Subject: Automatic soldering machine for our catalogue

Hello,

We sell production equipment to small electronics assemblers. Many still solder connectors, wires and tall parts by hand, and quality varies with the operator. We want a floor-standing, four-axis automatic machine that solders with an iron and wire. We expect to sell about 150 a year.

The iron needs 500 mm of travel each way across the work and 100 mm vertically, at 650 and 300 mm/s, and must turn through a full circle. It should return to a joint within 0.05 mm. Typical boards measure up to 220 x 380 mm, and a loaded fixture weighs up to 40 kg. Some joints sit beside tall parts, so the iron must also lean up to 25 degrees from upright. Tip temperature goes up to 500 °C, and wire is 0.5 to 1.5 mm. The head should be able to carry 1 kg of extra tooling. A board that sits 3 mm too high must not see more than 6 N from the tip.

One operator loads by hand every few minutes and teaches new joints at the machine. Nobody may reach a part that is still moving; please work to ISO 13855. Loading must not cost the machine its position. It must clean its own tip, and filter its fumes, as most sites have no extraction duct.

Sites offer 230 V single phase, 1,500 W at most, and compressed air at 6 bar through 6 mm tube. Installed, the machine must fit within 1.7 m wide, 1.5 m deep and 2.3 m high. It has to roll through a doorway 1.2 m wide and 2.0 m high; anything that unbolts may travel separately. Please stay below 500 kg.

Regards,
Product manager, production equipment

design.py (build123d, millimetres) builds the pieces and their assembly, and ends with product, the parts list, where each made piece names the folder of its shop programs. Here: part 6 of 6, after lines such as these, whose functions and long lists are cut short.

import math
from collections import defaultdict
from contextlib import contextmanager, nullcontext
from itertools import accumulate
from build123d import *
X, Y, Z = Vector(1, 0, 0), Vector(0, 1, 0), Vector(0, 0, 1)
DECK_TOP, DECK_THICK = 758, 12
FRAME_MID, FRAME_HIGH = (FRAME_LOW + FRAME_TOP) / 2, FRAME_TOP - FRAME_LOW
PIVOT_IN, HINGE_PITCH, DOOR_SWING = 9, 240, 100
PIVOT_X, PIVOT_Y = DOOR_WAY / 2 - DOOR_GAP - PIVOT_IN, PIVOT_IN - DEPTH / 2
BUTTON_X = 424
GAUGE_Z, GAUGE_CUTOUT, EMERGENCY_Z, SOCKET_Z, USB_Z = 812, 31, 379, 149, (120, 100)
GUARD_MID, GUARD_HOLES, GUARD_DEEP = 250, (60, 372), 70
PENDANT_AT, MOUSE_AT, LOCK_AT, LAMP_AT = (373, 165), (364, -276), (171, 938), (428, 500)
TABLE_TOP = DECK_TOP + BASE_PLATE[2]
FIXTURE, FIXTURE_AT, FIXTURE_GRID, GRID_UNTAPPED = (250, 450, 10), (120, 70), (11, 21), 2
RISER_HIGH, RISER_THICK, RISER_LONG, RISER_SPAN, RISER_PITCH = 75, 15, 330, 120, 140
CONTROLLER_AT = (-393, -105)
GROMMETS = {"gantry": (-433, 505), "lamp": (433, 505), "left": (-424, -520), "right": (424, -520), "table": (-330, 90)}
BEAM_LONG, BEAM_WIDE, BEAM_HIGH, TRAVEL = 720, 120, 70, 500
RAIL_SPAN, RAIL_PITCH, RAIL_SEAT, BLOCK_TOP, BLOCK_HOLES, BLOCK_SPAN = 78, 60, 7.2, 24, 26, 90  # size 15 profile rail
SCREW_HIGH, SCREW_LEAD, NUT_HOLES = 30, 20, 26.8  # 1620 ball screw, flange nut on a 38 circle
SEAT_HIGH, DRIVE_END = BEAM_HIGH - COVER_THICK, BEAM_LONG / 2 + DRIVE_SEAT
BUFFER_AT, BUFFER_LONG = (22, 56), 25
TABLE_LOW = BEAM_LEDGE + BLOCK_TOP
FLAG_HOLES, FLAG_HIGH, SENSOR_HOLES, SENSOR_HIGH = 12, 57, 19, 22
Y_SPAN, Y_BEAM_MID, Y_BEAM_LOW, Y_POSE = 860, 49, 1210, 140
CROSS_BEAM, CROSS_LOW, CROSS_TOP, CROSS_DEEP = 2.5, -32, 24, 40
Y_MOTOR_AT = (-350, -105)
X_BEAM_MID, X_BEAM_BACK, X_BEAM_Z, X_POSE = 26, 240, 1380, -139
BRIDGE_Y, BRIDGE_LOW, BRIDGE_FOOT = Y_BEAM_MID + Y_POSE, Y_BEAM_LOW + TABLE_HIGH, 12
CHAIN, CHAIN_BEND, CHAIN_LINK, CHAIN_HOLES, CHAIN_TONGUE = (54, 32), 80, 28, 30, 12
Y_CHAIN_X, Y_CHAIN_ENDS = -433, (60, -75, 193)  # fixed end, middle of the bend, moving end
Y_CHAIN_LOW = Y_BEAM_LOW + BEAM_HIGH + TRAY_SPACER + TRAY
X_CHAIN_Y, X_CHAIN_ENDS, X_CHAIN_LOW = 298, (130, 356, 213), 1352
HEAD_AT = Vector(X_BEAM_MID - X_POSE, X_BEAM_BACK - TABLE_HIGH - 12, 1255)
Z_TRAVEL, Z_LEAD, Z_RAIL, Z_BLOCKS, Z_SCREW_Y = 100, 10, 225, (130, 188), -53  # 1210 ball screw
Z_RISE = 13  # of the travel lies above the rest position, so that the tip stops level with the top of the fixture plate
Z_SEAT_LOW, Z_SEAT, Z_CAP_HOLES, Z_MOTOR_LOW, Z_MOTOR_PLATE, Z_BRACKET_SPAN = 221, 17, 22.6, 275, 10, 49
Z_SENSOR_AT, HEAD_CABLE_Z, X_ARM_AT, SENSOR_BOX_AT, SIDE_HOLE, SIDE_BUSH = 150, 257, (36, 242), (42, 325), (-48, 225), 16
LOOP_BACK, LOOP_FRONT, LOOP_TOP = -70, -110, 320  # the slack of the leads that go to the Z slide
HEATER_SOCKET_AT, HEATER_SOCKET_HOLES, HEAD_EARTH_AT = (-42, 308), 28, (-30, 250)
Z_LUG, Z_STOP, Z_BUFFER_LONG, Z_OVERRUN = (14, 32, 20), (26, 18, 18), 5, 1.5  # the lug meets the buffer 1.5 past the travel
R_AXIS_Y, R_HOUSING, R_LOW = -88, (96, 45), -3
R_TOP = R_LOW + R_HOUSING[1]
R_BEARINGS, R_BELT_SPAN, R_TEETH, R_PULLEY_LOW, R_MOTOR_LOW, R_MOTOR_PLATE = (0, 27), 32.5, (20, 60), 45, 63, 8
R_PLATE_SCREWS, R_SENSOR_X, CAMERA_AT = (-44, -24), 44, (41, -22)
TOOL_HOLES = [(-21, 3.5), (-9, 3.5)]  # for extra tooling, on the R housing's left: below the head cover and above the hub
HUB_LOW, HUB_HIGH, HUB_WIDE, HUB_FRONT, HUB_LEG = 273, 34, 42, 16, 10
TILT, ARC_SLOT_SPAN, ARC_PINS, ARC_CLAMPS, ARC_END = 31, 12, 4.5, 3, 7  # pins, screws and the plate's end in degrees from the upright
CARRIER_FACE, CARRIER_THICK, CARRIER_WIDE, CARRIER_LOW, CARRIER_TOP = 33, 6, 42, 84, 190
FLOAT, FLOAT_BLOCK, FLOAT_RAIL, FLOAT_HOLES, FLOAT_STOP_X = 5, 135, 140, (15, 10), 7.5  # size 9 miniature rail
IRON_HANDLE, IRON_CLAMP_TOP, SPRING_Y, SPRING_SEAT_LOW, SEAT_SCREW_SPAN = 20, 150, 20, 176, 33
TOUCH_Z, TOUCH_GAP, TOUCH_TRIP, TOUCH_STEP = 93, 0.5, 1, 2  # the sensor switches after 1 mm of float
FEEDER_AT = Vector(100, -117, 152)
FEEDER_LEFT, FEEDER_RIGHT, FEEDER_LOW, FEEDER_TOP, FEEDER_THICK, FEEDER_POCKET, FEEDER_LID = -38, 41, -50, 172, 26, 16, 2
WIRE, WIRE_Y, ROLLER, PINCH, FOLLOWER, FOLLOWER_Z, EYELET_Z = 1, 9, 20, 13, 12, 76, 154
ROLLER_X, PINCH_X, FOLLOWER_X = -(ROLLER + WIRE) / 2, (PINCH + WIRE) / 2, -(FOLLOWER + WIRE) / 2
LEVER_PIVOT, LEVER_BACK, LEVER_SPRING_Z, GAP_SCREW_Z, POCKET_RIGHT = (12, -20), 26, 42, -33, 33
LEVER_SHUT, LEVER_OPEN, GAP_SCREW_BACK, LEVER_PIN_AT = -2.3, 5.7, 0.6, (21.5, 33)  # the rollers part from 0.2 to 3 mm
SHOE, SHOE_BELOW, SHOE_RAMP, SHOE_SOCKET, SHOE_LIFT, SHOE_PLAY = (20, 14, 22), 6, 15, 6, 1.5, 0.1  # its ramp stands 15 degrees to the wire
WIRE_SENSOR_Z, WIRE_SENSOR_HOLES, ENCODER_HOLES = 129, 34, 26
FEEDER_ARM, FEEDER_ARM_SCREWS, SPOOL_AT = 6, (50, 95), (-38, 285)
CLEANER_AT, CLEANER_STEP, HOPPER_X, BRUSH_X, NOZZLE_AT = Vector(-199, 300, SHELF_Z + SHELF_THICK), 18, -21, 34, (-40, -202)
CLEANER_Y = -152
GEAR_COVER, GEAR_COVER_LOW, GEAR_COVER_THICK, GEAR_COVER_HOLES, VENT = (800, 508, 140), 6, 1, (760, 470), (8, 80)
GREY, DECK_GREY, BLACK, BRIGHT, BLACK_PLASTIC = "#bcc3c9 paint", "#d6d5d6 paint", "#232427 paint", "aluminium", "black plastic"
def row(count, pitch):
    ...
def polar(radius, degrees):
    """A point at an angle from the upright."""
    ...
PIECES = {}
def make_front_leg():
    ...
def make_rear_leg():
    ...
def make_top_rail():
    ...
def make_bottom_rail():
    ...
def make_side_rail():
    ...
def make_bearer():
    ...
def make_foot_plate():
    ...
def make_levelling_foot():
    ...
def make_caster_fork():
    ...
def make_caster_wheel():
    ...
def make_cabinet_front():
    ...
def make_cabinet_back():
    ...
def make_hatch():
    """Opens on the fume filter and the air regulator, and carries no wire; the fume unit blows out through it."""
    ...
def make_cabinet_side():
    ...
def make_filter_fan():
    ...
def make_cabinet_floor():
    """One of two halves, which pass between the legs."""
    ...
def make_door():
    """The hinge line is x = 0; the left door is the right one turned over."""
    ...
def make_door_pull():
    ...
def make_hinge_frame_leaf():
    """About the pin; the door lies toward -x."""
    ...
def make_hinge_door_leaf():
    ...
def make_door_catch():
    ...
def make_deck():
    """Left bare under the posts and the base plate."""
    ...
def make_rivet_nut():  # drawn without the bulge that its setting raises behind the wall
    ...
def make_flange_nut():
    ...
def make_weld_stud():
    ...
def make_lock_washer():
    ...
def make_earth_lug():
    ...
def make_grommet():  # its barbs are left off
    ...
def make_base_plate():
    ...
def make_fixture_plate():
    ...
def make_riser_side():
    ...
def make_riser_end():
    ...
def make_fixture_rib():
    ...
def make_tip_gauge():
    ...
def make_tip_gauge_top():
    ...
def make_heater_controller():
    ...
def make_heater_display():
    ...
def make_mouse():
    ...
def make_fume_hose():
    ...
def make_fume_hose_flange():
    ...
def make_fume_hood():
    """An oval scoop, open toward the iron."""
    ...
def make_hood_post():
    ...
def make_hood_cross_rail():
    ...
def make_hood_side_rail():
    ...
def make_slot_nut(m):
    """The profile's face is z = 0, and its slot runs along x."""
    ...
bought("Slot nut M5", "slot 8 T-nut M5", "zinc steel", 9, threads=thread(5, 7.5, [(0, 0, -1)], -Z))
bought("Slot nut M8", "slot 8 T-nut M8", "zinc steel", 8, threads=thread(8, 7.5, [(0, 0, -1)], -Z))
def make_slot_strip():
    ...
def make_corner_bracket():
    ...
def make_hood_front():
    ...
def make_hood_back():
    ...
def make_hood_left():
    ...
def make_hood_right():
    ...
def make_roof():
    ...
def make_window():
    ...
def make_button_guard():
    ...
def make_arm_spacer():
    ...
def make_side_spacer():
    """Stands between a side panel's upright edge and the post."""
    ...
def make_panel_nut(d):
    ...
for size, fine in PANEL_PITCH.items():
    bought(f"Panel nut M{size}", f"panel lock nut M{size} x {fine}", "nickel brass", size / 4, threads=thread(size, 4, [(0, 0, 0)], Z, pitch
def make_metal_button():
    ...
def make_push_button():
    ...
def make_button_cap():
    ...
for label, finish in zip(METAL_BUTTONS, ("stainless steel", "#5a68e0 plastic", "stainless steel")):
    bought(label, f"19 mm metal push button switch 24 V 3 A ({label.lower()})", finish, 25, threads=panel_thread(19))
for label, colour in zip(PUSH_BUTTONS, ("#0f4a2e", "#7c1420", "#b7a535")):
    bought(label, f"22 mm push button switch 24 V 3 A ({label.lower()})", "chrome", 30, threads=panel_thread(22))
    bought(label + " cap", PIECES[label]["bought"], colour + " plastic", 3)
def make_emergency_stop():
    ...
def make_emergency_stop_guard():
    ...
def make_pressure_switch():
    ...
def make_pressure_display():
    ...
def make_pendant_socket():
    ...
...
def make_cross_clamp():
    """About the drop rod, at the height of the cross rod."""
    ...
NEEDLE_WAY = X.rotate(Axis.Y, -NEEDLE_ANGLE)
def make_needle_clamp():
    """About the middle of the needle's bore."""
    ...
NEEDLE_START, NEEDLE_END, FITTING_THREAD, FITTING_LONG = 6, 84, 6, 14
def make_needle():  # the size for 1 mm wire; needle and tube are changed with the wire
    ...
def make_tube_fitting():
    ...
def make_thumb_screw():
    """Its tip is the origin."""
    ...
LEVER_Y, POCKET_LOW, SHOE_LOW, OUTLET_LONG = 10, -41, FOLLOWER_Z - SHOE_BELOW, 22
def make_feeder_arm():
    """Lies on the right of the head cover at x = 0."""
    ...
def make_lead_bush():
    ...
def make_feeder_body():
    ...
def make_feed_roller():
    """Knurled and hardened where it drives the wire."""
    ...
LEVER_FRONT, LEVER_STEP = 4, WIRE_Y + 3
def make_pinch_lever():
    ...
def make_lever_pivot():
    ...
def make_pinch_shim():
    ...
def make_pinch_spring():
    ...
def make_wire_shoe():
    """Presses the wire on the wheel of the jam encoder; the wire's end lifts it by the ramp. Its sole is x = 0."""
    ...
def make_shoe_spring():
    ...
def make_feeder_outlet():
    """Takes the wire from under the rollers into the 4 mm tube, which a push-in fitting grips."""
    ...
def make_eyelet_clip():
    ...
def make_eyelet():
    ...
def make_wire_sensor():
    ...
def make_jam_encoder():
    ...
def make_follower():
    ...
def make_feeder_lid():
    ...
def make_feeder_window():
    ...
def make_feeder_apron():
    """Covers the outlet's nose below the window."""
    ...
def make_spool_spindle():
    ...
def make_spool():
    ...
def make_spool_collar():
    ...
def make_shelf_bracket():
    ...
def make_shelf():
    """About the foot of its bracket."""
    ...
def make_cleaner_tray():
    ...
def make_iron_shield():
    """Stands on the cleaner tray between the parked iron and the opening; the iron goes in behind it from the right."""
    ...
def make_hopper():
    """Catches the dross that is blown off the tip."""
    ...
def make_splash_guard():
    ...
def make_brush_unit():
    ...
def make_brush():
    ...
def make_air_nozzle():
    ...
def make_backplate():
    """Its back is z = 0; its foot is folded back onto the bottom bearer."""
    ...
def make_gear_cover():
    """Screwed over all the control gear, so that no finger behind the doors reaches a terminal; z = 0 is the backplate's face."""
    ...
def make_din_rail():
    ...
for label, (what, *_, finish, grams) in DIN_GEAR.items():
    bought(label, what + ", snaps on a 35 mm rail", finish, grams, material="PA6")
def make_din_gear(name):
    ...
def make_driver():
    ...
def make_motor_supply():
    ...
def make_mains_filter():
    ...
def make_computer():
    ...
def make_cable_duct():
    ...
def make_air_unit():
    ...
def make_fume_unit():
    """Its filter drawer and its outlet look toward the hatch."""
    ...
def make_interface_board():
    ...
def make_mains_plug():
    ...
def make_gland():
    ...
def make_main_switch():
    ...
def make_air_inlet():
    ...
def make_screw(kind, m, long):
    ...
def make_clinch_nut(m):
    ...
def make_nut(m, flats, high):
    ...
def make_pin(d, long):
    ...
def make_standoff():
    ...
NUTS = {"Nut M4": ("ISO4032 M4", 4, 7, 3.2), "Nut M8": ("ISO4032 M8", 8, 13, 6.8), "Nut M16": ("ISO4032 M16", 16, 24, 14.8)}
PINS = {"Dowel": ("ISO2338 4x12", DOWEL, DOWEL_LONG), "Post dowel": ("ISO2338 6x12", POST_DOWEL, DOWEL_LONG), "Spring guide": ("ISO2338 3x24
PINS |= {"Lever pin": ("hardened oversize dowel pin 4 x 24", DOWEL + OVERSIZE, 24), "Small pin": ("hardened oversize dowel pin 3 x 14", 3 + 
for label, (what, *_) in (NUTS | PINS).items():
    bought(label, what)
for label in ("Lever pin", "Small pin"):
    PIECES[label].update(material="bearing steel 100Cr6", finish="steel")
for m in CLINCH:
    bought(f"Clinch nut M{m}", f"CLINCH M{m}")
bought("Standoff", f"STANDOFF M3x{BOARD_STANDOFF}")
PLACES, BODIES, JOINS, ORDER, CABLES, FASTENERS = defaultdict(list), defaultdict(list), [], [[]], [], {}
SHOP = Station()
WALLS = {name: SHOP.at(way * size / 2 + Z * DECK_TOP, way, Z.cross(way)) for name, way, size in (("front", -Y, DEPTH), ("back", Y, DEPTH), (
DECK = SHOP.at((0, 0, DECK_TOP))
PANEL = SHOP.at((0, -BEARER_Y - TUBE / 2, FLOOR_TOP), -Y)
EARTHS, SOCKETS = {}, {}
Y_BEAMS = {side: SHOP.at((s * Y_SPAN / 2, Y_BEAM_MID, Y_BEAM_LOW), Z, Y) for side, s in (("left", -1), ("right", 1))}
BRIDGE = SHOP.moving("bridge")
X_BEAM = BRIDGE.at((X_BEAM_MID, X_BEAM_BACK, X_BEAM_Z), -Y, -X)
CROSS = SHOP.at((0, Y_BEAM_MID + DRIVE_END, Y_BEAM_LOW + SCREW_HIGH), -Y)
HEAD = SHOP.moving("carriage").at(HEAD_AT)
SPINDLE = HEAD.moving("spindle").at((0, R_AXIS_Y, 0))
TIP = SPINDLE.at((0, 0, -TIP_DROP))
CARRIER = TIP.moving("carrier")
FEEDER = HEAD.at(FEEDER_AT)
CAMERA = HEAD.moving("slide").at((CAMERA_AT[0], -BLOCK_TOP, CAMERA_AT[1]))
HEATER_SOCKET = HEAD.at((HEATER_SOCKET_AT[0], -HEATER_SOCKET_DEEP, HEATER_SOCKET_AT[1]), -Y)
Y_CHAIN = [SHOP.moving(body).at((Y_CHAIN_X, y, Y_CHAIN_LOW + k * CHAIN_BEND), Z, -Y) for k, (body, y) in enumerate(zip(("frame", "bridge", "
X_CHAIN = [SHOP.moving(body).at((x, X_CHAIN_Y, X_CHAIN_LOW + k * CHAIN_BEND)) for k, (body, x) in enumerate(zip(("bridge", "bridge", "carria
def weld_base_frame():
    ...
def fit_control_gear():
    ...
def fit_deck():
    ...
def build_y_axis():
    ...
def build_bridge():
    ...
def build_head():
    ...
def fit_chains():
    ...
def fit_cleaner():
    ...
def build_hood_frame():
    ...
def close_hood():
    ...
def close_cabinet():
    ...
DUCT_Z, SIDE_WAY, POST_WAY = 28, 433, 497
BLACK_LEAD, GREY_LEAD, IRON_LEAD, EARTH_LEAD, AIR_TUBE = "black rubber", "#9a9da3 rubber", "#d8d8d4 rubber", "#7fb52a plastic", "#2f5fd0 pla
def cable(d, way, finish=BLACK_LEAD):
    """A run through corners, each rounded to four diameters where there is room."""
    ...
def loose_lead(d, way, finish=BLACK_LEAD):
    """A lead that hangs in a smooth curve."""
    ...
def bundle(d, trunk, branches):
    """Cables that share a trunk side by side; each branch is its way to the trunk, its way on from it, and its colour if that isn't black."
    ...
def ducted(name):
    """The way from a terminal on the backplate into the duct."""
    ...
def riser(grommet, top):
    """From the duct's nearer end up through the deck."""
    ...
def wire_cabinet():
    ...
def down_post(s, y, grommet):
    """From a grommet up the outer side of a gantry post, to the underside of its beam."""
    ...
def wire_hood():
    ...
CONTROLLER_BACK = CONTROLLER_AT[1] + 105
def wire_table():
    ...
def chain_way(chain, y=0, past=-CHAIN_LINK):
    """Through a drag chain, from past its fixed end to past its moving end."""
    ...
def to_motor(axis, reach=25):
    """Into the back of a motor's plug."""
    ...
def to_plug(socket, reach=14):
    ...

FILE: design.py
def wire_gantry():
    for chain in (Y_CHAIN, X_CHAIN):
        for y in row(2, CHAIN[0] - 26):
            cable(26, chain_way(chain, y), BLACK_PLASTIC)
    low, high = (Y_CHAIN_LOW + CHAIN[1] / 2 + k * CHAIN_BEND for k in (0, 2))
    up = riser("gantry", DECK_TOP + 32)
    bundle(5, up, [
        (ducted("Y"), SHOP.via((Y_MOTOR_AT[0], 440, 1020)) + to_motor("Y")),
        (ducted("Y home"), down_post(-1, Y_BEAM_MID + TRAVEL / 2, "gantry") + Y_BEAMS["left"].via((TRAVEL / 2, -BEAM_WIDE / 2 - 10, -40), (TRAVEL / 2, -BEAM_WIDE / 2 - 10, SENSOR_HIGH - 4))),
    ])
    to_bridge = up[:-1] + SHOP.via((*GROMMETS["gantry"], low)) + chain_way(Y_CHAIN, past=20) + BRIDGE.via((Y_CHAIN_X, X_CHAIN_Y, high), (-200, X_CHAIN_Y, high))
    bundle(6, to_bridge, [
        (ducted("X"), BRIDGE.via((-200, X_CHAIN_Y, high - 32)) + to_motor("X")),
        (ducted("Terminals"), EARTHS["bridge"], EARTH_LEAD),
        (ducted("X home"), X_BEAM.via((TRAVEL / 2 - 13, -BEAM_WIDE / 2 - 2, SENSOR_HIGH))),
    ])
    to_head = to_bridge + BRIDGE.via((-130, X_CHAIN_Y, X_CHAIN_LOW + CHAIN[1] / 2)) + chain_way(X_CHAIN, past=10)
    to_head += HEAD.via((-4, X_CHAIN_Y - HEAD_AT.Y, HEAD_CABLE_Z + CHAIN[1] / 2))
    cable(3, ducted("Terminals") + to_head + EARTHS["head"], EARTH_LEAD)
    to_head += HEAD.via((0, 40, HEAD_CABLE_Z), (0, -22, HEAD_CABLE_Z))
    slide, (box_x, box_z), (hole_y, hole_z) = HEAD.moving("slide"), SENSOR_BOX_AT, SIDE_HOLE
    shaft = slide.via((0, R_AXIS_Y, R_SHAFT_TOP + 60)) + TIP.via((0, 0, HUB_LOW - 12))
    ring = TIP.via((-20, -8, 240), (-2, -16, 196), (40, -18, 186), (74, -16, 214), (52, -14, 256), (14, -22, 256), (0, -6, 218), radius=40)

    def to_feeder(shift):
        return HEAD.via((30, hole_y + shift, hole_z + 20), (40, hole_y + shift, hole_z), (85, hole_y + shift, hole_z))

    def standing_loop(x):
        """Slack for the Z travel: it rolls down as the slide sinks."""
        return HEAD.via((x, LOOP_BACK, HEAD_CABLE_Z), (x, LOOP_BACK, LOOP_TOP), (x, LOOP_FRONT, LOOP_TOP)) + slide.via((x, LOOP_FRONT, HEAD_CABLE_Z))

    def round_z_motor(lane):
        """Up its left side, and into the plug at its front."""
        plug = to_motor("Z", 30)
        _, ahead, level = plug[0][1] - HEAD_AT
        return HEAD.via((-49, Z_SCREW_Y + lane, level + lane), (-49, ahead, level + lane)) + plug

    x, y = GROMMETS["table"]
    heater = DECK.via((CONTROLLER_AT[0] - 30, CONTROLLER_BACK, 70), (CONTROLLER_AT[0] - 30, y + 14, 70), (x, y + 14, 70), (x, y + 14, -140), (-SIDE_WAY, y + 14, -200))
    bundle(5, to_head[1:], [
        (ducted("Z") + up[:1], HEAD.via((-49, -36, HEAD_CABLE_Z)) + round_z_motor(-4)),
        (ducted("Safety relay") + up[:1], HEAD.via((-49, -29, HEAD_CABLE_Z)) + round_z_motor(4)),
        (ducted("R") + up[:1], standing_loop(-42) + slide.via((-42, -24, 155)) + to_motor("R", 30)),
        (ducted("Feed") + up[:1], to_feeder(-3) + to_motor("Feed", 14)),
        (ducted("head") + up[:1], HEAD.via((box_x, -10, HEAD_CABLE_Z), (box_x, -10, box_z - 28))),
        (ducted("Computer") + up[:1], HEAD.via((38, -22, HEAD_CABLE_Z)) + standing_loop(38) + to_plug(CAMERA.at(CAMERA_SOCKET), 80)),
        (heater, HEAD.via((HEATER_SOCKET_AT[0], -9, HEAD_CABLE_Z), (HEATER_SOCKET_AT[0], -9, HEATER_SOCKET_AT[1] - 9)), IRON_LEAD),
    ])
    to_iron = HEAD.via((-36, -92, HEATER_SOCKET_AT[1] + 22), (0, R_AXIS_Y - 25, 330)) + shaft + ring
    cable(5, to_plug(HEATER_SOCKET)[::-1] + to_iron + to_plug(TIP.moving("iron").at((0, 0, IRON_TOP))), IRON_LEAD)
    sensors = [
        HEAD.via((Z_SENSOR_X + 14, -20, Z_SENSOR_AT + 20), (Z_SENSOR_X + 7, -4, Z_SENSOR_AT)),
        standing_loop(46) + slide.via((R_SENSOR_X + 4, R_AXIS_Y, R_TOP + 60), (R_SENSOR_X, R_AXIS_Y, R_TOP + 21)),
        standing_loop(50) + [(body, point + X * 3.2, radius) for body, point, radius in shaft] + [(body, point - Y * 4, radius) for body, point, radius in ring[:-1]]
        + CARRIER.via((-14, -8, 215), (-30, 20, 165), (-28, 62, 130), (0, 76, TOUCH_Z), (0, CLAMP_BACK + TOUCH_GAP + 36, TOUCH_Z)),
        to_feeder(2) + FEEDER.via((FOLLOWER_X, FEEDER_THICK + 20, FOLLOWER_Z)),
        to_feeder(4.5) + FEEDER.via((0, FEEDER_THICK + 22, WIRE_SENSOR_Z - 25), (0, FEEDER_THICK + 12, WIRE_SENSOR_Z), (0, FEEDER_POCKET, WIRE_SENSOR_Z)),
    ]
    for z, reach, end in zip(row(5, 11), row(5, 4), sensors):
        cable(2.5, HEAD.via((box_x, -22, box_z + z), (box_x + 6, -44 - reach, box_z + z), (box_x + 6, -44 - reach, HEAD_CABLE_Z + 10)) + end)


def hang_loose_leads():
    front, iron = WALLS["front"], TIP.moving("iron")
    spool = HEAD.via((FEEDER_AT.X, SPOOL_AT[0], SPOOL_AT[1] + 23))
    cable(WIRE, spool + FEEDER.via((0, FEEDER_THICK + 10, EYELET_Z), (0, WIRE_Y - 3, EYELET_Z), (0, WIRE_Y, WIRE_SENSOR_Z + 8), (0, WIRE_Y, FEEDER_LOW - OUTLET_LONG)), "tin")
    tube = FEEDER.via(*[(0, WIRE_Y, FEEDER_LOW - OUTLET_LONG + z) for z in (FITTING_THREAD, -FITTING_LONG)], (-4, WIRE_Y, -110), (-33, WIRE_Y, -180), (-15, WIRE_Y, -242))
    tube += HEAD.moving("slide").via((137, R_AXIS_Y - 75, -143), (186, R_AXIS_Y - 115, -192)) + iron.via((148, -62, 98), (104, -10, 78), *[NEEDLE_WAY * (NEEDLE_END + k) for k in (FITTING_LONG, -FITTING_THREAD)])
    loose_lead(4, tube, "white plastic")
    cable(WIRE, iron.via(NEEDLE_WAY * NEEDLE_START * 2, NEEDLE_WAY * 1), "tin")
    hanging = [(379, -8), (425, -63), (450, -101), (424, -156), (384, -212), (356, -272), (409, -237), (447, -207), (479, -281), (468, -319), (433, -270), (422, -207), (439, -126), (462, -44), (446, 57)]
    pendant = front.via((PENDANT_AT[0], PENDANT_AT[1] - 86, 11), (PENDANT_AT[0], PENDANT_AT[1] - 110, 11), *[(x, z, 10 + k) for k, (x, z) in enumerate(hanging)])
    loose_lead(5, pendant + front.via((BUTTON_X + 8, SOCKET_Z - 25, 66), (BUTTON_X, SOCKET_Z, 58), (BUTTON_X, SOCKET_Z, 46)))
    coil = [(344 + polar(64 + 3 * (k // 8 % 3), -45 * k)[0], -140 + polar(68 + 4 * (k // 8), -45 * k)[1], 30 - k / 2) for k in range(32)]
    mouse = front.via((BUTTON_X, USB_Z[1], 26), (BUTTON_X + 3, USB_Z[1] - 6, 42), (450, 47, 44), (486, -34, 38), (483, -85, 36), (445, -93, 34), *coil, (340, -28, 8), (338, 6, 2), (336, 4, -60))
    loose_lead(3.5, mouse + DECK.via((MOUSE_AT[0] - 20, MOUSE_AT[1] - 130, 3), (MOUSE_AT[0], MOUSE_AT[1] - 56, 6)))


def assemble():
    weld_base_frame()
    fit_control_gear()
    fit_deck()
    close_cabinet()
    build_y_axis()
    build_bridge()
    build_head()
    fit_chains()
    fit_cleaner()
    build_hood_frame()
    close_hood()
    wire_cabinet()
    wire_hood()
    wire_table()
    wire_gantry()
    hang_loose_leads()


def placed(piece, shape):
    return [shape.moved(place) for place in PLACES[piece]]


if __name__ == "__main__":
    assemble()
    assembly = Compound(children=[
        *placed("Front leg", make_front_leg()),  # Front leg
        *placed("Side rail", make_side_rail()),  # Side rail
        *placed("Rear leg", make_rear_leg()),  # Rear leg
        *placed("Foot plate", make_foot_plate()),  # Foot plate
        *placed("Top rail", make_top_rail()),  # Top rail
        *placed("Bottom rail", make_bottom_rail()),  # Bottom rail
        *placed("Bearer", make_bearer()),  # Bearer
        *placed("Rivet nut", make_rivet_nut()),  # Rivet nut
        *placed("Caster fork", make_caster_fork()),  # Caster fork
        *placed("Caster wheel", make_caster_wheel()),  # Caster wheel
        *placed("Levelling foot", make_levelling_foot()),  # Levelling foot
        *placed("Nut M16", make_nut(*NUTS["Nut M16"][1:])),  # Nut M16
        *placed("Cabinet floor", make_cabinet_floor()),  # Cabinet floor
        *placed("Backplate", make_backplate()),  # Backplate
        *placed("Standoff", make_standoff()),  # Standoff
        *placed("Earth stud", make_pin(*PINS["Earth stud"][1:])),  # Earth stud
        *placed("Clinch nut M4", make_clinch_nut(4)),  # Clinch nut M4
        *placed("Lock washer", make_lock_washer()),  # Lock washer
        *placed("Earth lug", make_earth_lug()),  # Earth lug
        *placed("Nut M4", make_nut(*NUTS["Nut M4"][1:])),  # Nut M4
        *placed("Interface board", make_interface_board()),  # Interface board
        *placed("DIN rail", make_din_rail()),  # DIN rail
        *placed("Breaker", make_din_gear("Breaker")),  # Breaker
        *placed("Contactor", make_din_gear("Contactor")),  # Contactor
        *placed("Control supply", make_din_gear("Control supply")),  # Control supply
        *placed("Safety relay", make_din_gear("Safety relay")),  # Safety relay
        *placed("Fuses", make_din_gear("Fuses")),  # Fuses
        *placed("Terminals", make_din_gear("Terminals")),  # Terminals
        *placed("Driver", make_driver()),  # Driver
        *placed("Cable duct", make_cable_duct()),  # Cable duct
        *placed("Motor supply", make_motor_supply()),  # Motor supply
        *placed("Mains filter", make_mains_filter()),  # Mains filter
        *placed("Computer", make_computer()),  # Computer
        *placed("Cover spacer", make_spacer(4, GEAR_COVER[2])),  # Cover spacer
        *placed("Gear cover", make_gear_cover()),  # Gear cover
        *placed("Air unit", make_air_unit()),  # Air unit
        *placed("Fume unit", make_fume_unit()),  # Fume unit
        *placed("Deck", make_deck()),  # Deck
        *placed("Weld stud", make_weld_stud()),  # Weld stud
        *placed("Nut M8", make_nut(*NUTS["Nut M8"][1:])),  # Nut M8
        *placed("Fume hose flange", make_fume_hose_flange()),  # Fume hose flange
        *placed("Fume hose", make_fume_hose()),  # Fume hose
        *placed("Fume hood", make_fume_hood()),  # Fume hood
        *placed("Grommet", make_grommet()),  # Grommet
        *placed("Base plate", make_base_plate()),  # Base plate
        *placed("Riser side", make_riser_side()),  # Riser side
        *placed("Riser end", make_riser_end()),  # Riser end
        *placed("Fixture plate", make_fixture_plate()),  # Fixture plate
        *placed("Fixture rib", make_fixture_rib()),  # Fixture rib
        *placed("Tip gauge", make_tip_gauge()),  # Tip gauge
        *placed("Tip gauge top", make_tip_gauge_top()),  # Tip gauge top
        *placed("Door catch", make_door_catch()),  # Door catch
        *placed("Door", make_door()),  # Door
        *placed("Hinge frame leaf", make_hinge_frame_leaf()),  # Hinge frame leaf
        *placed("Hinge door leaf", make_hinge_door_leaf()),  # Hinge door leaf
        *placed("Door pull", make_door_pull()),  # Door pull
        *placed("Cabinet front", make_cabinet_front()),  # Cabinet front
        *placed("Cabinet back", make_cabinet_back()),  # Cabinet back
        *placed("Hatch", make_hatch()),  # Hatch
        *placed("Gland", make_gland()),  # Gland
        *placed("Panel nut M20", make_panel_nut(20)),  # Panel nut M20
        *placed("Main switch", make_main_switch()),  # Main switch
        *placed("Panel nut M22", make_panel_nut(22)),  # Panel nut M22
        *placed("Air inlet", make_air_inlet()),  # Air inlet
        *placed("Panel nut M14", make_panel_nut(14)),  # Panel nut M14
        *placed("Cabinet side", make_cabinet_side()),  # Cabinet side
        *placed("Filter fan", make_filter_fan()),  # Filter fan
        *placed("Flange nut", make_flange_nut()),  # Flange nut
        *placed("Mains plug", make_mains_plug()),  # Mains plug
        *placed("Post plate", make_post_plate()),  # Post plate
        *placed("Gantry post", make_gantry_post()),  # Gantry post
        *placed("Cleaner post", make_cleaner_post()),  # Cleaner post
        *placed("Post dowel", make_pin(*PINS["Post dowel"][1:])),  # Post dowel
        *placed("Y beam", make_y_beam()),  # Y beam
        *placed("Guide block", make_guide_block()),  # Guide block
        *placed("Rail", make_rail()),  # Rail
        *placed("Dowel", make_pin(*PINS["Dowel"][1:])),  # Dowel
        *placed("Ball screw", make_ball_screw()),  # Ball screw
        *placed("Ball nut", make_ball_nut()),  # Ball nut
        *placed("Nut block", make_nut_block()),  # Nut block
        *placed("Tail bearing inner", make_inner_ring("Tail bearing")),  # Tail bearing inner
        *placed("Tail bearing outer", make_outer_ring("Tail bearing")),  # Tail bearing outer
        *placed("Tail seat", make_tail_seat()),  # Tail seat
        *placed("Buffer", make_buffer(BUFFER_LONG)),  # Buffer
        *placed("Drive seat", make_drive_seat()),  # Drive seat
        *placed("Drive bearing inner", make_inner_ring("Drive bearing")),  # Drive bearing inner
        *placed("Drive bearing outer", make_outer_ring("Drive bearing")),  # Drive bearing outer
        *placed("Lock nut M12", make_bearing_nut("Lock nut M12")),  # Lock nut M12
        *placed("Bearing cap", make_bearing_cap()),  # Bearing cap
        *placed("Table", make_table()),  # Table
        *placed("Home sensor", make_home_sensor()),  # Home sensor
        *placed("Flag", make_flag()),  # Flag
        *placed("Y cover", make_y_cover()),  # Y cover
        *placed("Light bar", make_light_bar()),  # Light bar
        *placed("Light diffuser", make_light_diffuser()),  # Light diffuser
        *placed("Tray spacer", make_tray_spacer()),  # Tray spacer
        *placed("Cross beam", make_cross_beam()),  # Cross beam
        *placed("Y motor", make_motor("Y")),  # Y motor
        *placed("Y rotor", make_rotor("Y")),  # Y rotor
        *placed("Motor plug", make_motor_plug()),  # Motor plug
        *placed("Y motor pulley", make_pulley("Y motor pulley")),  # Y motor pulley
        *placed("Idler pin", make_idler_pin()),  # Idler pin
        *placed("Idler roller", make_idler_roller()),  # Idler roller
        *placed("Lid spacer", make_spacer(4, CROSS_DEEP)),  # Lid spacer
        *placed("Screw pulley", make_pulley("Screw pulley")),  # Screw pulley
        *placed("Y belt", make_belt("Y belt")),  # Y belt
        *placed("Cross belt", make_belt("Cross belt")),  # Cross belt
        *placed("Cross beam lid", make_cross_beam_lid()),  # Cross beam lid
        *placed("Left bridge foot", make_left_bridge_foot()),  # Left bridge foot
        *placed("Bridge upright", make_bridge_upright()),  # Bridge upright
        *placed("Right bridge foot", make_right_bridge_foot()),  # Right bridge foot
        *placed("X beam", make_x_beam()),  # X beam
        *placed("Belt case", make_belt_case()),  # Belt case
        *placed("X cover", make_x_cover()),  # X cover
        *placed("X motor", make_motor("X")),  # X motor
        *placed("X rotor", make_rotor("X")),  # X rotor
        *placed("X motor pulley", make_pulley("X motor pulley")),  # X motor pulley
        *placed("X belt", make_belt("X belt")),  # X belt
        *placed("Belt case lid", make_belt_case_lid()),  # Belt case lid
        *placed("Head plate", make_head_plate()),  # Head plate
        *placed("Z rail", make_z_rail()),  # Z rail
        *placed("Sensor box", make_sensor_box()),  # Sensor box
        *placed("Heater socket", make_heater_socket()),  # Heater socket
        *placed("Z stop", make_z_stop()),  # Z stop
        *placed("Z buffer", make_buffer(Z_BUFFER_LONG)),  # Z buffer
        *placed("Z home sensor", make_z_home_sensor()),  # Z home sensor
        *placed("R housing", make_r_housing()),  # R housing
        *placed("R bearing inner", make_inner_ring("R bearing")),  # R bearing inner
        *placed("R bearing outer", make_outer_ring("R bearing")),  # R bearing outer
        *placed("R spacer", make_r_spacer()),  # R spacer
        *placed("R sleeve", make_r_sleeve()),  # R sleeve
        *placed("R shaft", make_r_shaft()),  # R shaft
        *placed("R collar", make_r_collar()),  # R collar
        *placed("R pulley", make_pulley("R pulley")),  # R pulley

        *placed("R vane", make_r_vane()),  # R vane
        *placed("R lock nut", make_bearing_nut("R lock nut")),  # R lock nut
        *placed("Z slide", make_z_slide()),  # Z slide
        *placed("R motor plate", make_r_motor_plate()),  # R motor plate
        *placed("R motor", make_motor("R")),  # R motor
        *placed("R rotor", make_rotor("R")),  # R rotor
        *placed("R motor pulley", make_pulley("R motor pulley")),  # R motor pulley
        *placed("R belt", make_belt("R belt")),  # R belt
        *placed("Camera", make_camera()),  # Camera
        *placed("Slim plug", make_slim_plug()),  # Slim plug
        *placed("Z stop lug", make_z_stop_lug()),  # Z stop lug
        *placed("Z ball screw", make_z_ball_screw()),  # Z ball screw
        *placed("Z ball nut", make_z_ball_nut()),  # Z ball nut
        *placed("Z nut block", make_z_nut_block()),  # Z nut block
        *placed("Z bearing seat", make_z_bearing_seat()),  # Z bearing seat
        *placed("Z bearing inner", make_inner_ring("Z bearing")),  # Z bearing inner
        *placed("Z bearing outer", make_outer_ring("Z bearing")),  # Z bearing outer
        *placed("Lock nut M8", make_bearing_nut("Lock nut M8")),  # Lock nut M8
        *placed("Z bearing cap", make_z_bearing_cap()),  # Z bearing cap
        *placed("Coupling", make_coupling()),  # Coupling
        *placed("Z motor plate", make_z_motor_plate()),  # Z motor plate
        *placed("Z motor", make_motor("Z")),  # Z motor
        *placed("Z rotor", make_rotor("Z")),  # Z rotor
        *placed("Iron carrier", make_iron_carrier()),  # Iron carrier
        *placed("Float block", make_float_block()),  # Float block
        *placed("Float rail", make_float_rail()),  # Float rail
        *placed("Small pin", make_pin(*PINS["Small pin"][1:])),  # Small pin
        *placed("Iron clamp", make_iron_clamp()),  # Iron clamp
        *placed("Spring guide", make_pin(*PINS["Spring guide"][1:])),  # Spring guide
        *placed("Float spring", make_float_spring()),  # Float spring
        *placed("Spring seat", make_spring_seat()),  # Spring seat
        *placed("Touch sensor", make_touch_sensor()),  # Touch sensor
        *placed("Touch sensor nut", make_touch_sensor_nut()),  # Touch sensor nut
        *placed("Iron handle", make_iron_handle()),  # Iron handle
        *placed("Iron heater", make_iron_heater()),  # Iron heater
        *placed("Iron tip", make_iron_tip()),  # Iron tip
        *placed("Iron collar", make_iron_collar()),  # Iron collar
        *placed("Rod post", make_rod_post()),  # Rod post
        *placed("Cross rod", make_cross_rod()),  # Cross rod
        *placed("Cross clamp", make_cross_clamp()),  # Cross clamp
        *placed("Thumb screw", make_thumb_screw()),  # Thumb screw
        *placed("Drop rod", make_drop_rod()),  # Drop rod
        *placed("Needle clamp", make_needle_clamp()),  # Needle clamp
        *placed("Needle", make_needle()),  # Needle
        *placed("Tube fitting", make_tube_fitting()),  # Tube fitting
        *placed("Arc plate", make_arc_plate()),  # Arc plate
        *placed("Washer M6", make_washer_m6()),  # Washer M6
        *placed("Hub", make_hub()),  # Hub
        *placed("Head cover", make_head_cover()),  # Head cover
        *placed("Clinch nut M3", make_clinch_nut(3)),  # Clinch nut M3
        *placed("Air port", make_air_port()),  # Air port
        *placed("Air port nut", make_air_port_nut()),  # Air port nut
        *placed("Head side", make_head_side()),  # Head side
        *placed("Feeder body", make_feeder_body()),  # Feeder body
        *placed("Feed motor", make_motor("Feed")),  # Feed motor
        *placed("Feed rotor", make_rotor("Feed")),  # Feed rotor
        *placed("Feed roller", make_feed_roller()),  # Feed roller
        *placed("Pinch lever", make_pinch_lever()),  # Pinch lever
        *placed("Lever pin", make_pin(*PINS["Lever pin"][1:])),  # Lever pin
        *placed("Pinch shim", make_pinch_shim()),  # Pinch shim
        *placed("Pinch bearing inner", make_inner_ring("Pinch bearing")),  # Pinch bearing inner
        *placed("Pinch bearing outer", make_outer_ring("Pinch bearing")),  # Pinch bearing outer
        *placed("Lever pivot", make_lever_pivot()),  # Lever pivot
        *placed("Pinch spring", make_pinch_spring()),  # Pinch spring
        *placed("Feeder outlet", make_feeder_outlet()),  # Feeder outlet
        *placed("Eyelet", make_eyelet()),  # Eyelet
        *placed("Eyelet clip", make_eyelet_clip()),  # Eyelet clip
        *placed("Wire sensor", make_wire_sensor()),  # Wire sensor
        *placed("Jam encoder", make_jam_encoder()),  # Jam encoder
        *placed("Follower", make_follower()),  # Follower
        *placed("Wire shoe", make_wire_shoe()),  # Wire shoe
        *placed("Shoe spring", make_shoe_spring()),  # Shoe spring
        *placed("Feeder lid", make_feeder_lid()),  # Feeder lid
        *placed("Feeder window", make_feeder_window()),  # Feeder window
        *placed("Feeder apron", make_feeder_apron()),  # Feeder apron
        *placed("Feeder arm", make_feeder_arm()),  # Feeder arm
        *placed("Spool spindle", make_spool_spindle()),  # Spool spindle
        *placed("Spool", make_spool()),  # Spool
        *placed("Spool collar", make_spool_collar()),  # Spool collar
        *placed("Lead bush", make_lead_bush()),  # Lead bush
        *placed("Y tray", make_y_tray()),  # Y tray
        *placed("Y chain arm", make_y_chain_arm()),  # Y chain arm
        *placed("X tray", make_x_tray()),  # X tray
        *placed("X chain arm", make_x_chain_arm()),  # X chain arm
        *placed("Chain end", make_chain_end()),  # Chain end
        *placed("Shelf", make_shelf()),  # Shelf
        *placed("Shelf bracket", make_shelf_bracket()),  # Shelf bracket
        *placed("Cleaner tray", make_cleaner_tray()),  # Cleaner tray
        *placed("Hopper", make_hopper()),  # Hopper
        *placed("Splash guard", make_splash_guard()),  # Splash guard
        *placed("Brush unit", make_brush_unit()),  # Brush unit
        *placed("Brush", make_brush()),  # Brush
        *placed("Air nozzle", make_air_nozzle()),  # Air nozzle
        *placed("Iron shield", make_iron_shield()),  # Iron shield
        *placed("Heater controller", make_heater_controller()),  # Heater controller
        *placed("Heater display", make_heater_display()),  # Heater display
        *placed("Mouse", make_mouse()),  # Mouse
        *placed("Hood post", make_hood_post()),  # Hood post
        *placed("Slot nut M5", make_slot_nut(5)),  # Slot nut M5
        *placed("Slot nut M8", make_slot_nut(8)),  # Slot nut M8
        *placed("Corner bracket", make_corner_bracket()),  # Corner bracket
        *placed("Slot strip", make_slot_strip()),  # Slot strip
        *placed("Hood cross rail", make_hood_cross_rail()),  # Hood cross rail
        *placed("Hood side rail", make_hood_side_rail()),  # Hood side rail
        *placed("Arm spacer", make_arm_spacer()),  # Arm spacer
        *placed("Side spacer", make_side_spacer()),  # Side spacer
        *placed("Hood front", make_hood_front()),  # Hood front
        *placed("Light switch", make_metal_button()),  # Light switch
        *placed("Panel nut M19", make_panel_nut(19)),  # Panel nut M19
        *placed("Power button", make_metal_button()),  # Power button
        *placed("Computer button", make_metal_button()),  # Computer button
        *placed("Start button", make_push_button()),  # Start button
        *placed("Start button cap", make_button_cap()),  # Start button cap
        *placed("Stop button", make_push_button()),  # Stop button
        *placed("Stop button cap", make_button_cap()),  # Stop button cap
        *placed("Reset button", make_push_button()),  # Reset button
        *placed("Reset button cap", make_button_cap()),  # Reset button cap
        *placed("Emergency stop guard", make_emergency_stop_guard()),  # Emergency stop guard
        *placed("Emergency stop", make_emergency_stop()),  # Emergency stop
        *placed("Pressure switch", make_pressure_switch()),  # Pressure switch
        *placed("Pressure display", make_pressure_display()),  # Pressure display
        *placed("Pendant socket", make_pendant_socket()),  # Pendant socket
        *placed("USB socket", make_usb_socket()),  # USB socket
        *placed("Guard spacer", make_spacer(3, GUARD_DEEP)),  # Guard spacer
        *placed("Button guard", make_button_guard()),  # Button guard
        *placed("Light curtain", make_light_curtain()),  # Light curtain
        *placed("Hood back", make_hood_back()),  # Hood back
        *placed("Window", make_window()),  # Window
        *placed("Rear lock", make_rear_lock()),  # Rear lock
        *placed("Rear lock cam", make_rear_lock_cam()),  # Rear lock cam
        *placed("Hood left", make_hood_left()),  # Hood left
        *placed("Hood right", make_hood_right()),  # Hood right
        *placed("Roof", make_roof()),  # Roof
        *placed("Green lamp", make_lamp_tier()),  # Green lamp
        *placed("Amber lamp", make_lamp_tier()),  # Amber lamp
        *placed("Red lamp", make_lamp_tier()),  # Red lamp
        *placed("Lamp pole", make_lamp_pole()),  # Lamp pole
        *placed("Monitor arm", make_monitor_arm()),  # Monitor arm
        *placed("Monitor", make_monitor()),  # Monitor
        *placed("Monitor screen", make_monitor_screen()),  # Monitor screen
        *placed("Monitor clip", make_monitor_clip()),  # Monitor clip
        *placed("Pendant", make_pendant()),  # Pendant
        *placed("Pendant magnet", make_pendant_magnet()),  # Pendant magnet
        *placed("Pendant plug", make_pendant_plug()),  # Pendant plug
        *placed("USB plug", make_usb_plug()),  # USB plug
        *placed("Button screw M3x6", make_screw("Button screw", 3, 6)),  # Button screw M3x6
        *placed("Button screw M3x8", make_screw("Button screw", 3, 8)),  # Button screw M3x8
        *placed("Button screw M3x12", make_screw("Button screw", 3, 12)),  # Button screw M3x12
        *placed("Button screw M4x6", make_screw("Button screw", 4, 6)),  # Button screw M4x6
        *placed("Button screw M4x8", make_screw("Button screw", 4, 8)),  # Button screw M4x8
        *placed("Button screw M4x10", make_screw("Button screw", 4, 10)),  # Button screw M4x10
        *placed("Button screw M4x12", make_screw("Button screw", 4, 12)),  # Button screw M4x12
        *placed("Button screw M5x8", make_screw("Button screw", 5, 8)),  # Button screw M5x8
        *placed("Button screw M5x16", make_screw("Button screw", 5, 16)),  # Button screw M5x16
        *placed("Cap screw M3x6", make_screw("Cap screw", 3, 6)),  # Cap screw M3x6
        *placed("Cap screw M3x8", make_screw("Cap screw", 3, 8)),  # Cap screw M3x8
        *placed("Cap screw M3x10", make_screw("Cap screw", 3, 10)),  # Cap screw M3x10
        *placed("Cap screw M3x12", make_screw("Cap screw", 3, 12)),  # Cap screw M3x12
        *placed("Cap screw M3x14", make_screw("Cap screw", 3, 14)),  # Cap screw M3x14
        *placed("Cap screw M3x20", make_screw("Cap screw", 3, 20)),  # Cap screw M3x20
        *placed("Cap screw M4x10", make_screw("Cap screw", 4, 10)),  # Cap screw M4x10
        *placed("Cap screw M4x12", make_screw("Cap screw", 4, 12)),  # Cap screw M4x12
        *placed("Cap screw M4x16", make_screw("Cap screw", 4, 16)),  # Cap screw M4x16
        *placed("Cap screw M4x20", make_screw("Cap screw", 4, 20)),  # Cap screw M4x20
        *placed("Cap screw M4x45", make_screw("Cap screw", 4, 45)),  # Cap screw M4x45
        *placed("Cap screw M5x12", make_screw("Cap screw", 5, 12)),  # Cap screw M5x12
        *placed("Cap screw M5x16", make_screw("Cap screw", 5, 16)),  # Cap screw M5x16
        *placed("Cap screw M5x20", make_screw("Cap screw", 5, 20)),  # Cap screw M5x20
        *placed("Cap screw M5x30", make_screw("Cap screw", 5, 30)),  # Cap screw M5x30
        *placed("Cap screw M6x10", make_screw("Cap screw", 6, 10)),  # Cap screw M6x10
        *placed("Cap screw M6x12", make_screw("Cap screw", 6, 12)),  # Cap screw M6x12
        *placed("Cap screw M6x16", make_screw("Cap screw", 6, 16)),  # Cap screw M6x16
        *placed("Cap screw M6x20", make_screw("Cap screw", 6, 20)),  # Cap screw M6x20
        *placed("Cap screw M6x25", make_screw("Cap screw", 6, 25)),  # Cap screw M6x25
        *placed("Cap screw M6x30", make_screw("Cap screw", 6, 30)),  # Cap screw M6x30
        *placed("Cap screw M8x12", make_screw("Cap screw", 8, 12)),  # Cap screw M8x12
        *placed("Cap screw M8x16", make_screw("Cap screw", 8, 16)),  # Cap screw M8x16
        *placed("Cap screw M8x35", make_screw("Cap screw", 8, 35)),  # Cap screw M8x35
        *placed("Face screw M3x6", make_screw("Face screw", 3, 6)),  # Face screw M3x6
        *placed("Face screw M3x10", make_screw("Face screw", 3, 10)),  # Face screw M3x10
        *placed("Face screw M4x10", make_screw("Face screw", 4, 10)),  # Face screw M4x10
        *placed("Face screw M5x12", make_screw("Face screw", 5, 12)),  # Face screw M5x12
        *placed("Face screw M5x16", make_screw("Face screw", 5, 16)),  # Face screw M5x16
        *placed("Face screw M5x25", make_screw("Face screw", 5, 25)),  # Face screw M5x25
        *placed("Flush screw M3x10", make_screw("Flush screw", 3, 10)),  # Flush screw M3x10
        *placed("Flush screw M4x12", make_screw("Flush screw", 4, 12)),  # Flush screw M4x12
        *placed("Flush screw M4x16", make_screw("Flush screw", 4, 16)),  # Flush screw M4x16
        *placed("Flush screw M4x20", make_screw("Flush screw", 4, 20)),  # Flush screw M4x20
        *placed("Flush screw M5x16", make_screw("Flush screw", 5, 16)),  # Flush screw M5x16
        *placed("Flush screw M5x20", make_screw("Flush screw", 5, 20)),  # Flush screw M5x20
        *placed("Flush screw M6x20", make_screw("Flush screw", 6, 20)),  # Flush screw M6x20
        *placed("Flush screw M8x60", make_screw("Flush screw", 8, 60)),  # Flush screw M8x60
        *placed("Set screw M3x3", make_screw("Set screw", 3, 3)),  # Set screw M3x3
        *placed("Set screw M3x5", make_screw("Set screw", 3, 5)),  # Set screw M3x5
        *placed("Set screw M4x5", make_screw("Set screw", 4, 5)),  # Set screw M4x5
        *placed("Set screw M4x16", make_screw("Set screw", 4, 16)),  # Set screw M4x16
        *placed("Set screw M5x8", make_screw("Set screw", 5, 8)),  # Set screw M5x8
        *placed("Set screw M8x8", make_screw("Set screw", 8, 8)),  # Set screw M8x8
    ])

    def hinge(name, on, station, point, axis, moves=None, **more):
        return {"name": name, "type": "hinge", "on": on, "moves": moves or name, "at": list(station.point(point)), "axis": list(axis), **more}

    def slide(name, on, moves, station, point, axis, low, high):
        return {"name": name, "type": "slide", "on": on, "moves": moves, "at": list(station.point(point)), "axis": list(axis), "range": [low, high]}

    screw_axis, doors = (0, 0, SCREW_HIGH), (("left", -1, "Door-1"), ("right", 1, "Door-2"))
    arc_pins = [name for name in BODIES["spindle"] if name.startswith("Dowel")]
    hopper = CLEANER_AT + (HOPPER_X, CLEANER_Y, 0) - TIP.point((0, 0, 0))
    over_work = FIXTURE[2] + RISER_HIGH + TABLE_TOP + 2 - TIP.point((0, 0, 0)).Z
    product = {
        "name": "Floor-standing four-axis soldering robot",
        "yearly": 150,
        "pieces": PIECES,
        "bodies": {"frame": BODIES.pop("frame"), **BODIES},
        # Set screws, and all screws on moving bodies, go in with medium thread locker.
        "joins": JOINS,
        # Carrier and arc are lined up by their pilot holes, screwed together and reamed for their two pins; they stay a pair.
        "tolerances": {"together": [["Iron carrier", "Arc plate"]]},

        "joints": [
            slide("Y", "frame", "bridge", SHOP, (0, BRIDGE_Y, BRIDGE_LOW), Y, -TRAVEL / 2 - Y_POSE, TRAVEL / 2 - Y_POSE),
            slide("X", "bridge", "carriage", X_BEAM, (X_POSE, 0, TABLE_LOW), X, X_POSE - TRAVEL / 2, X_POSE + TRAVEL / 2),
            slide("Z", "carriage", "slide", HEAD, (0, -BLOCK_TOP, Z_BLOCKS[0]), Z, Z_RISE - Z_TRAVEL, Z_RISE),
            hinge("R", "slide", SPINDLE, (0, 0, R_BEARINGS[1]), Z, moves="spindle", range=[-180, 180]),
            hinge("tilt", "spindle", TIP, (0, ARC_BACK, 0), -Y, moves="carrier", range=[0, TILT], holds_by=["Cap screw M6x16-1", "Arc plate-1"]),  # away from the needle
            slide("float", "carrier", "iron", TIP, (0, CARRIER_FACE, FLOAT_BLOCK), Z, 0, FLOAT),
            *[hinge(f"{side} Y screw", "frame", beam, screw_axis, Y) for side, beam in Y_BEAMS.items()],
            hinge("Y rotor", "frame", CROSS, (*Y_MOTOR_AT, 0), Y),
            hinge("idler", "frame", CROSS, (*IDLER_AT, -28), Y),
            hinge("X screw", "bridge", X_BEAM, screw_axis, X),
            hinge("X rotor", "bridge", X_BEAM, (DRIVE_END, *X_MOTOR_AT), X),
            hinge("Z screw", "carriage", HEAD, (0, Z_SCREW_Y, Z_SEAT_LOW), Z),
            hinge("R rotor", "slide", SPINDLE, (-R_BELT_SPAN, 0, R_MOTOR_LOW), Z),
            hinge("feed", "carriage", FEEDER, (ROLLER_X, WIRE_Y, 0), Y, moves="feed roller"),
            hinge("pinch lever", "carriage", FEEDER, (LEVER_PIVOT[0], LEVER_STEP, LEVER_PIVOT[1]), Y, range=[LEVER_SHUT, LEVER_OPEN]),  # at 0 it bears on the 1 mm wire
            hinge("pinch roller", "pinch lever", FEEDER, (PINCH_X, WIRE_Y, 0), Y),
            hinge("follower", "carriage", FEEDER, (FOLLOWER_X, FEEDER_THICK, FOLLOWER_Z), Y),
            slide("shoe", "carriage", "shoe", FEEDER, (SHOE[0] / 2, WIRE_Y, FOLLOWER_Z), X, -WIRE, SHOE_LIFT),  # at 0 it bears on the 1 mm wire
            *[hinge(f"{side} door", "frame", SHOP, (s * PIVOT_X, PIVOT_Y, FRAME_MID), Z * s, range=[0, DOOR_SWING], holds_by=["Door catch-1", door]) for side, s, door in doors],
        ],
        "stops": [
            *[{"joint": "tilt", "at": angle, "between": [pin, "Arc plate-1"]} for angle, pin in zip((0, TILT), arc_pins)],
            {"joint": "pinch lever", "at": LEVER_SHUT, "between": ["Pinch lever-1", "Set screw M4x16-1"]},
            {"joint": "shoe", "at": -WIRE, "between": ["Wire shoe-1", "Follower-1"]},
            {"joint": "shoe", "at": SHOE_LIFT, "between": ["Wire shoe-1", "Feeder body-1"]},
            {"joint": "float", "at": 0, "between": ["Float block-1", "Small pin-1"]},
            {"joint": "float", "at": FLOAT, "between": ["Float block-1", "Small pin-2"]},
            *[{"joint": f"{side} door", "at": 0, "between": [door, "Door catch-1"]} for side, _, door in doors],
        ],
        "couples": [
            {"follows": "left Y screw", "drive": "Y", "ratio": -360 / SCREW_LEAD, "between": ["Ball screw-1", "Ball nut-1"], "unit": True},
            {"follows": "right Y screw", "drive": "left Y screw", "between": ["Screw pulley-3", "Screw pulley-2"], "belt": "Cross belt-1"},
            {"follows": "Y rotor", "drive": "left Y screw", "between": ["Y motor pulley-1", "Screw pulley-1"], "belt": "Y belt-1"},
            {"follows": "X screw", "drive": "X", "ratio": -360 / SCREW_LEAD, "between": ["Ball screw-3", "Ball nut-3"], "unit": True},
            {"follows": "X rotor", "drive": "X screw", "between": ["X motor pulley-1", "Screw pulley-4"], "belt": "X belt-1"},
            {"follows": "Z screw", "drive": "Z", "ratio": -360 / Z_LEAD, "between": ["Z ball screw-1", "Z ball nut-1"], "unit": True},
            {"follows": "R rotor", "drive": "R", "between": ["R motor pulley-1", "R pulley-1"], "belt": "R belt-1"},
        ],
        # Peak is the motor's holding torque through its gearing, and rated what it gives at full speed; both are estimates.
        "drives": [
            {"joint": "Y", "by": ["Y motor-1", "Y rotor-1"], "rated": 180, "peak": 460, "speed": 650},
            {"joint": "X", "by": ["X motor-1", "X rotor-1"], "rated": 120, "peak": 260, "speed": 650},
            {"joint": "Z", "by": ["Z motor-1", "Z rotor-1"], "rated": 170, "peak": 500, "speed": 300, "brake": True},
            {"joint": "R", "by": ["R motor-1", "R rotor-1"], "rated": 0.8, "peak": 1.3, "speed": 300},
            {"joint": "feed", "by": ["Feed motor-1", "Feed rotor-1"], "rated": 0.25, "peak": 0.4, "speed": 290},
        ],
        "tools": [
            {"on": "Iron tip-1", "at": list(TIP.point((0, 0, 0))), "payload_kg": 0},
            {"on": "R housing-1", "at": list(SPINDLE.point((-R_HOUSING[0] / 2, -15, TOOL_HOLES[0][1]))), "payload_kg": 1},
        ],
        "springs": [
            {"copy": "Float spring-1", "from": ["iron", list(TIP.point((0, SPRING_Y, IRON_CLAMP_TOP)))], "to": ["carrier", list(TIP.point((0, SPRING_Y, SPRING_SEAT_LOW + SPRING_POCKET)))]},
            {"copy": "Pinch spring-1", "from": ["pinch lever", list(FEEDER.point((LEVER_BACK - 4, LEVER_Y, LEVER_SPRING_Z)))], "to": ["carriage", list(FEEDER.point((LEVER_BACK - 4 + PINCH_SPRING["fitted_length"], LEVER_Y, LEVER_SPRING_Z)))]},
            {"copy": "Shoe spring-1", "from": ["shoe", list(FEEDER.point((POCKET_RIGHT - SHOE_SPRING["fitted_length"], WIRE_Y, FOLLOWER_Z)))], "to": ["carriage", list(FEEDER.point((POCKET_RIGHT, WIRE_Y, FOLLOWER_Z)))]},
        ],
        # Supply rails
        #   230 V, 10 A: plug, gland, main switch, breaker with 30 mA trip, and filter; then the 24 V supply, and through the contactor the 48 V supply and the heater controller.
        #   All of it lies behind the screwed gear cover, or behind the screwed hatch and panels.
        #   Earth: the cord's earth goes to the stud on the cabinet's back, and from there to the terminals; from them a wire each to the backplate, frame, deck,
        #   both doors, the cabinet's sides, the four hood panels and the roof, through the Y chain to the X beam, and through both chains to the head plate.
        #   The cabinet's front and the hatch carry no electric part, and take their earth through screws on masked seats
        #   48 V, 12.5 A: motor supply to the terminals, and through a fuse each (6.3 A; R and feed 3.15 A) to five drivers of 5.6 A peak.
        #   24 V, 10 A: control supply to the terminals, and through a fuse each to the computer with its monitor and camera (3.3 A, fuse 5 A), the interface board (1.8 A, 3.15 A),
        #   the fume unit (2.5 A, 4 A), the safety relay with curtain and stop leads (0.3 A, 1 A) and each fan (0.2 A, 0.5 A).
        # Motors; each has a keyed plug and a cable of its own with 0.75 mm2 cores and encoder pairs. Its driver reads the encoder, and takes step and direction from the computer's motion card
        #   Y, 4 A: Y driver, through the gantry grommet.   X, 4 A: X driver, through the Y chain.
        #   Z, 3 A; R, 1.7 A; feed, 1.7 A: their drivers, through both chains and the head plate.
        #   Z brake, 0.3 A: the board's brake output, a contact of the safety relay, then both chains; it closes without power.
        # Sensors, on the board's opto-coupled inputs
        #   X home, Y home and tip gauge: a cable each.   Z home, R home, touch, wire and jam: the sensor box, and the head cable.
        #   Start, stop, light switch and pressure switch: the panel plug.   Pendant, USB, power and computer buttons, camera: the computer.
        #   The state of the safety relay, and the drivers' alarm outputs in series: the safety plug.
        # Other outputs of the board: air valve, brush, bar lights, the start of the fume unit and the three tiers of the lamp.
        # Iron, 150 W with thermocouple: heater controller, through both chains to the socket on the head plate; from there a lead with a plug at each end, through the hollow R shaft, with a loop for the turn.
        # Stop circuit: light curtain and emergency stop have two channels each on the safety relay. Either one gives all drivers a quick stop at once (Y must stand in 65 ms, X in 50),
        #   and after 0.1 s opens both channels of their safe torque off and closes the Z brake. The 48 V stays on for the curtain, so loading a board loses no position.
        #   The emergency stop also drops the contactor, whose mirror contact the relay watches, and with it the 48 V supply and the heater.
        #   The safety input halts the program and turns brake, valve and brush outputs off; it goes on only after the yellow reset button and then the start button.
        "cables": CABLES,
        "order": ORDER[0],
        "show": [
            {"move": {"X": hopper.X, "Y": hopper.Y}, "seconds": 0.8},  # the dross is blown off over the hopper
            {"move": {"Z": -28}, "seconds": 0.2},
            {"move": {"Z": 0}, "seconds": 0.2},
            {"move": {"X": hopper.X + BRUSH_X - HOPPER_X}, "seconds": 0.25},  # between the brushes
            {"move": {"Z": -38}, "seconds": 0.25},
            {"move": {"Z": 0}, "seconds": 0.25},
            {"move": {"X": -230}, "seconds": 0.4},  # out from behind the shield
            {"move": {"X": -110, "Y": -380, "R": 90}, "seconds": 1},  # a single joint
            {"move": {"Z": over_work}, "seconds": 0.45},
            {"move": {"feed": 90}, "seconds": 0.35},
            {"move": {"Z": over_work + 30}, "seconds": 0.2},
            {"move": {"X": 60, "Y": -320, "R": -90}, "seconds": 1.2},  # a dragged row
            {"move": {"Z": over_work}, "seconds": 0.25},
            {"move": {"Y": -200, "feed": 300}, "seconds": 0.9, "steady": True},
            {"move": {"Z": 0}, "seconds": 0.4},
            {"move": {"X": 0, "Y": 0, "R": 0}, "seconds": 0.7},
        ],
        "carries": [{"on": ["Fixture plate-1"], "newtons": 400}],
        "spec": {"grams": 415000, "volts": 230, "watts": 1500, "hot": {"Iron tip-1": 500, "Iron heater-1": 500, "Heater controller-1": 50}, "mates": [["Monitor arm-1", "VESA 75"]]},
    }
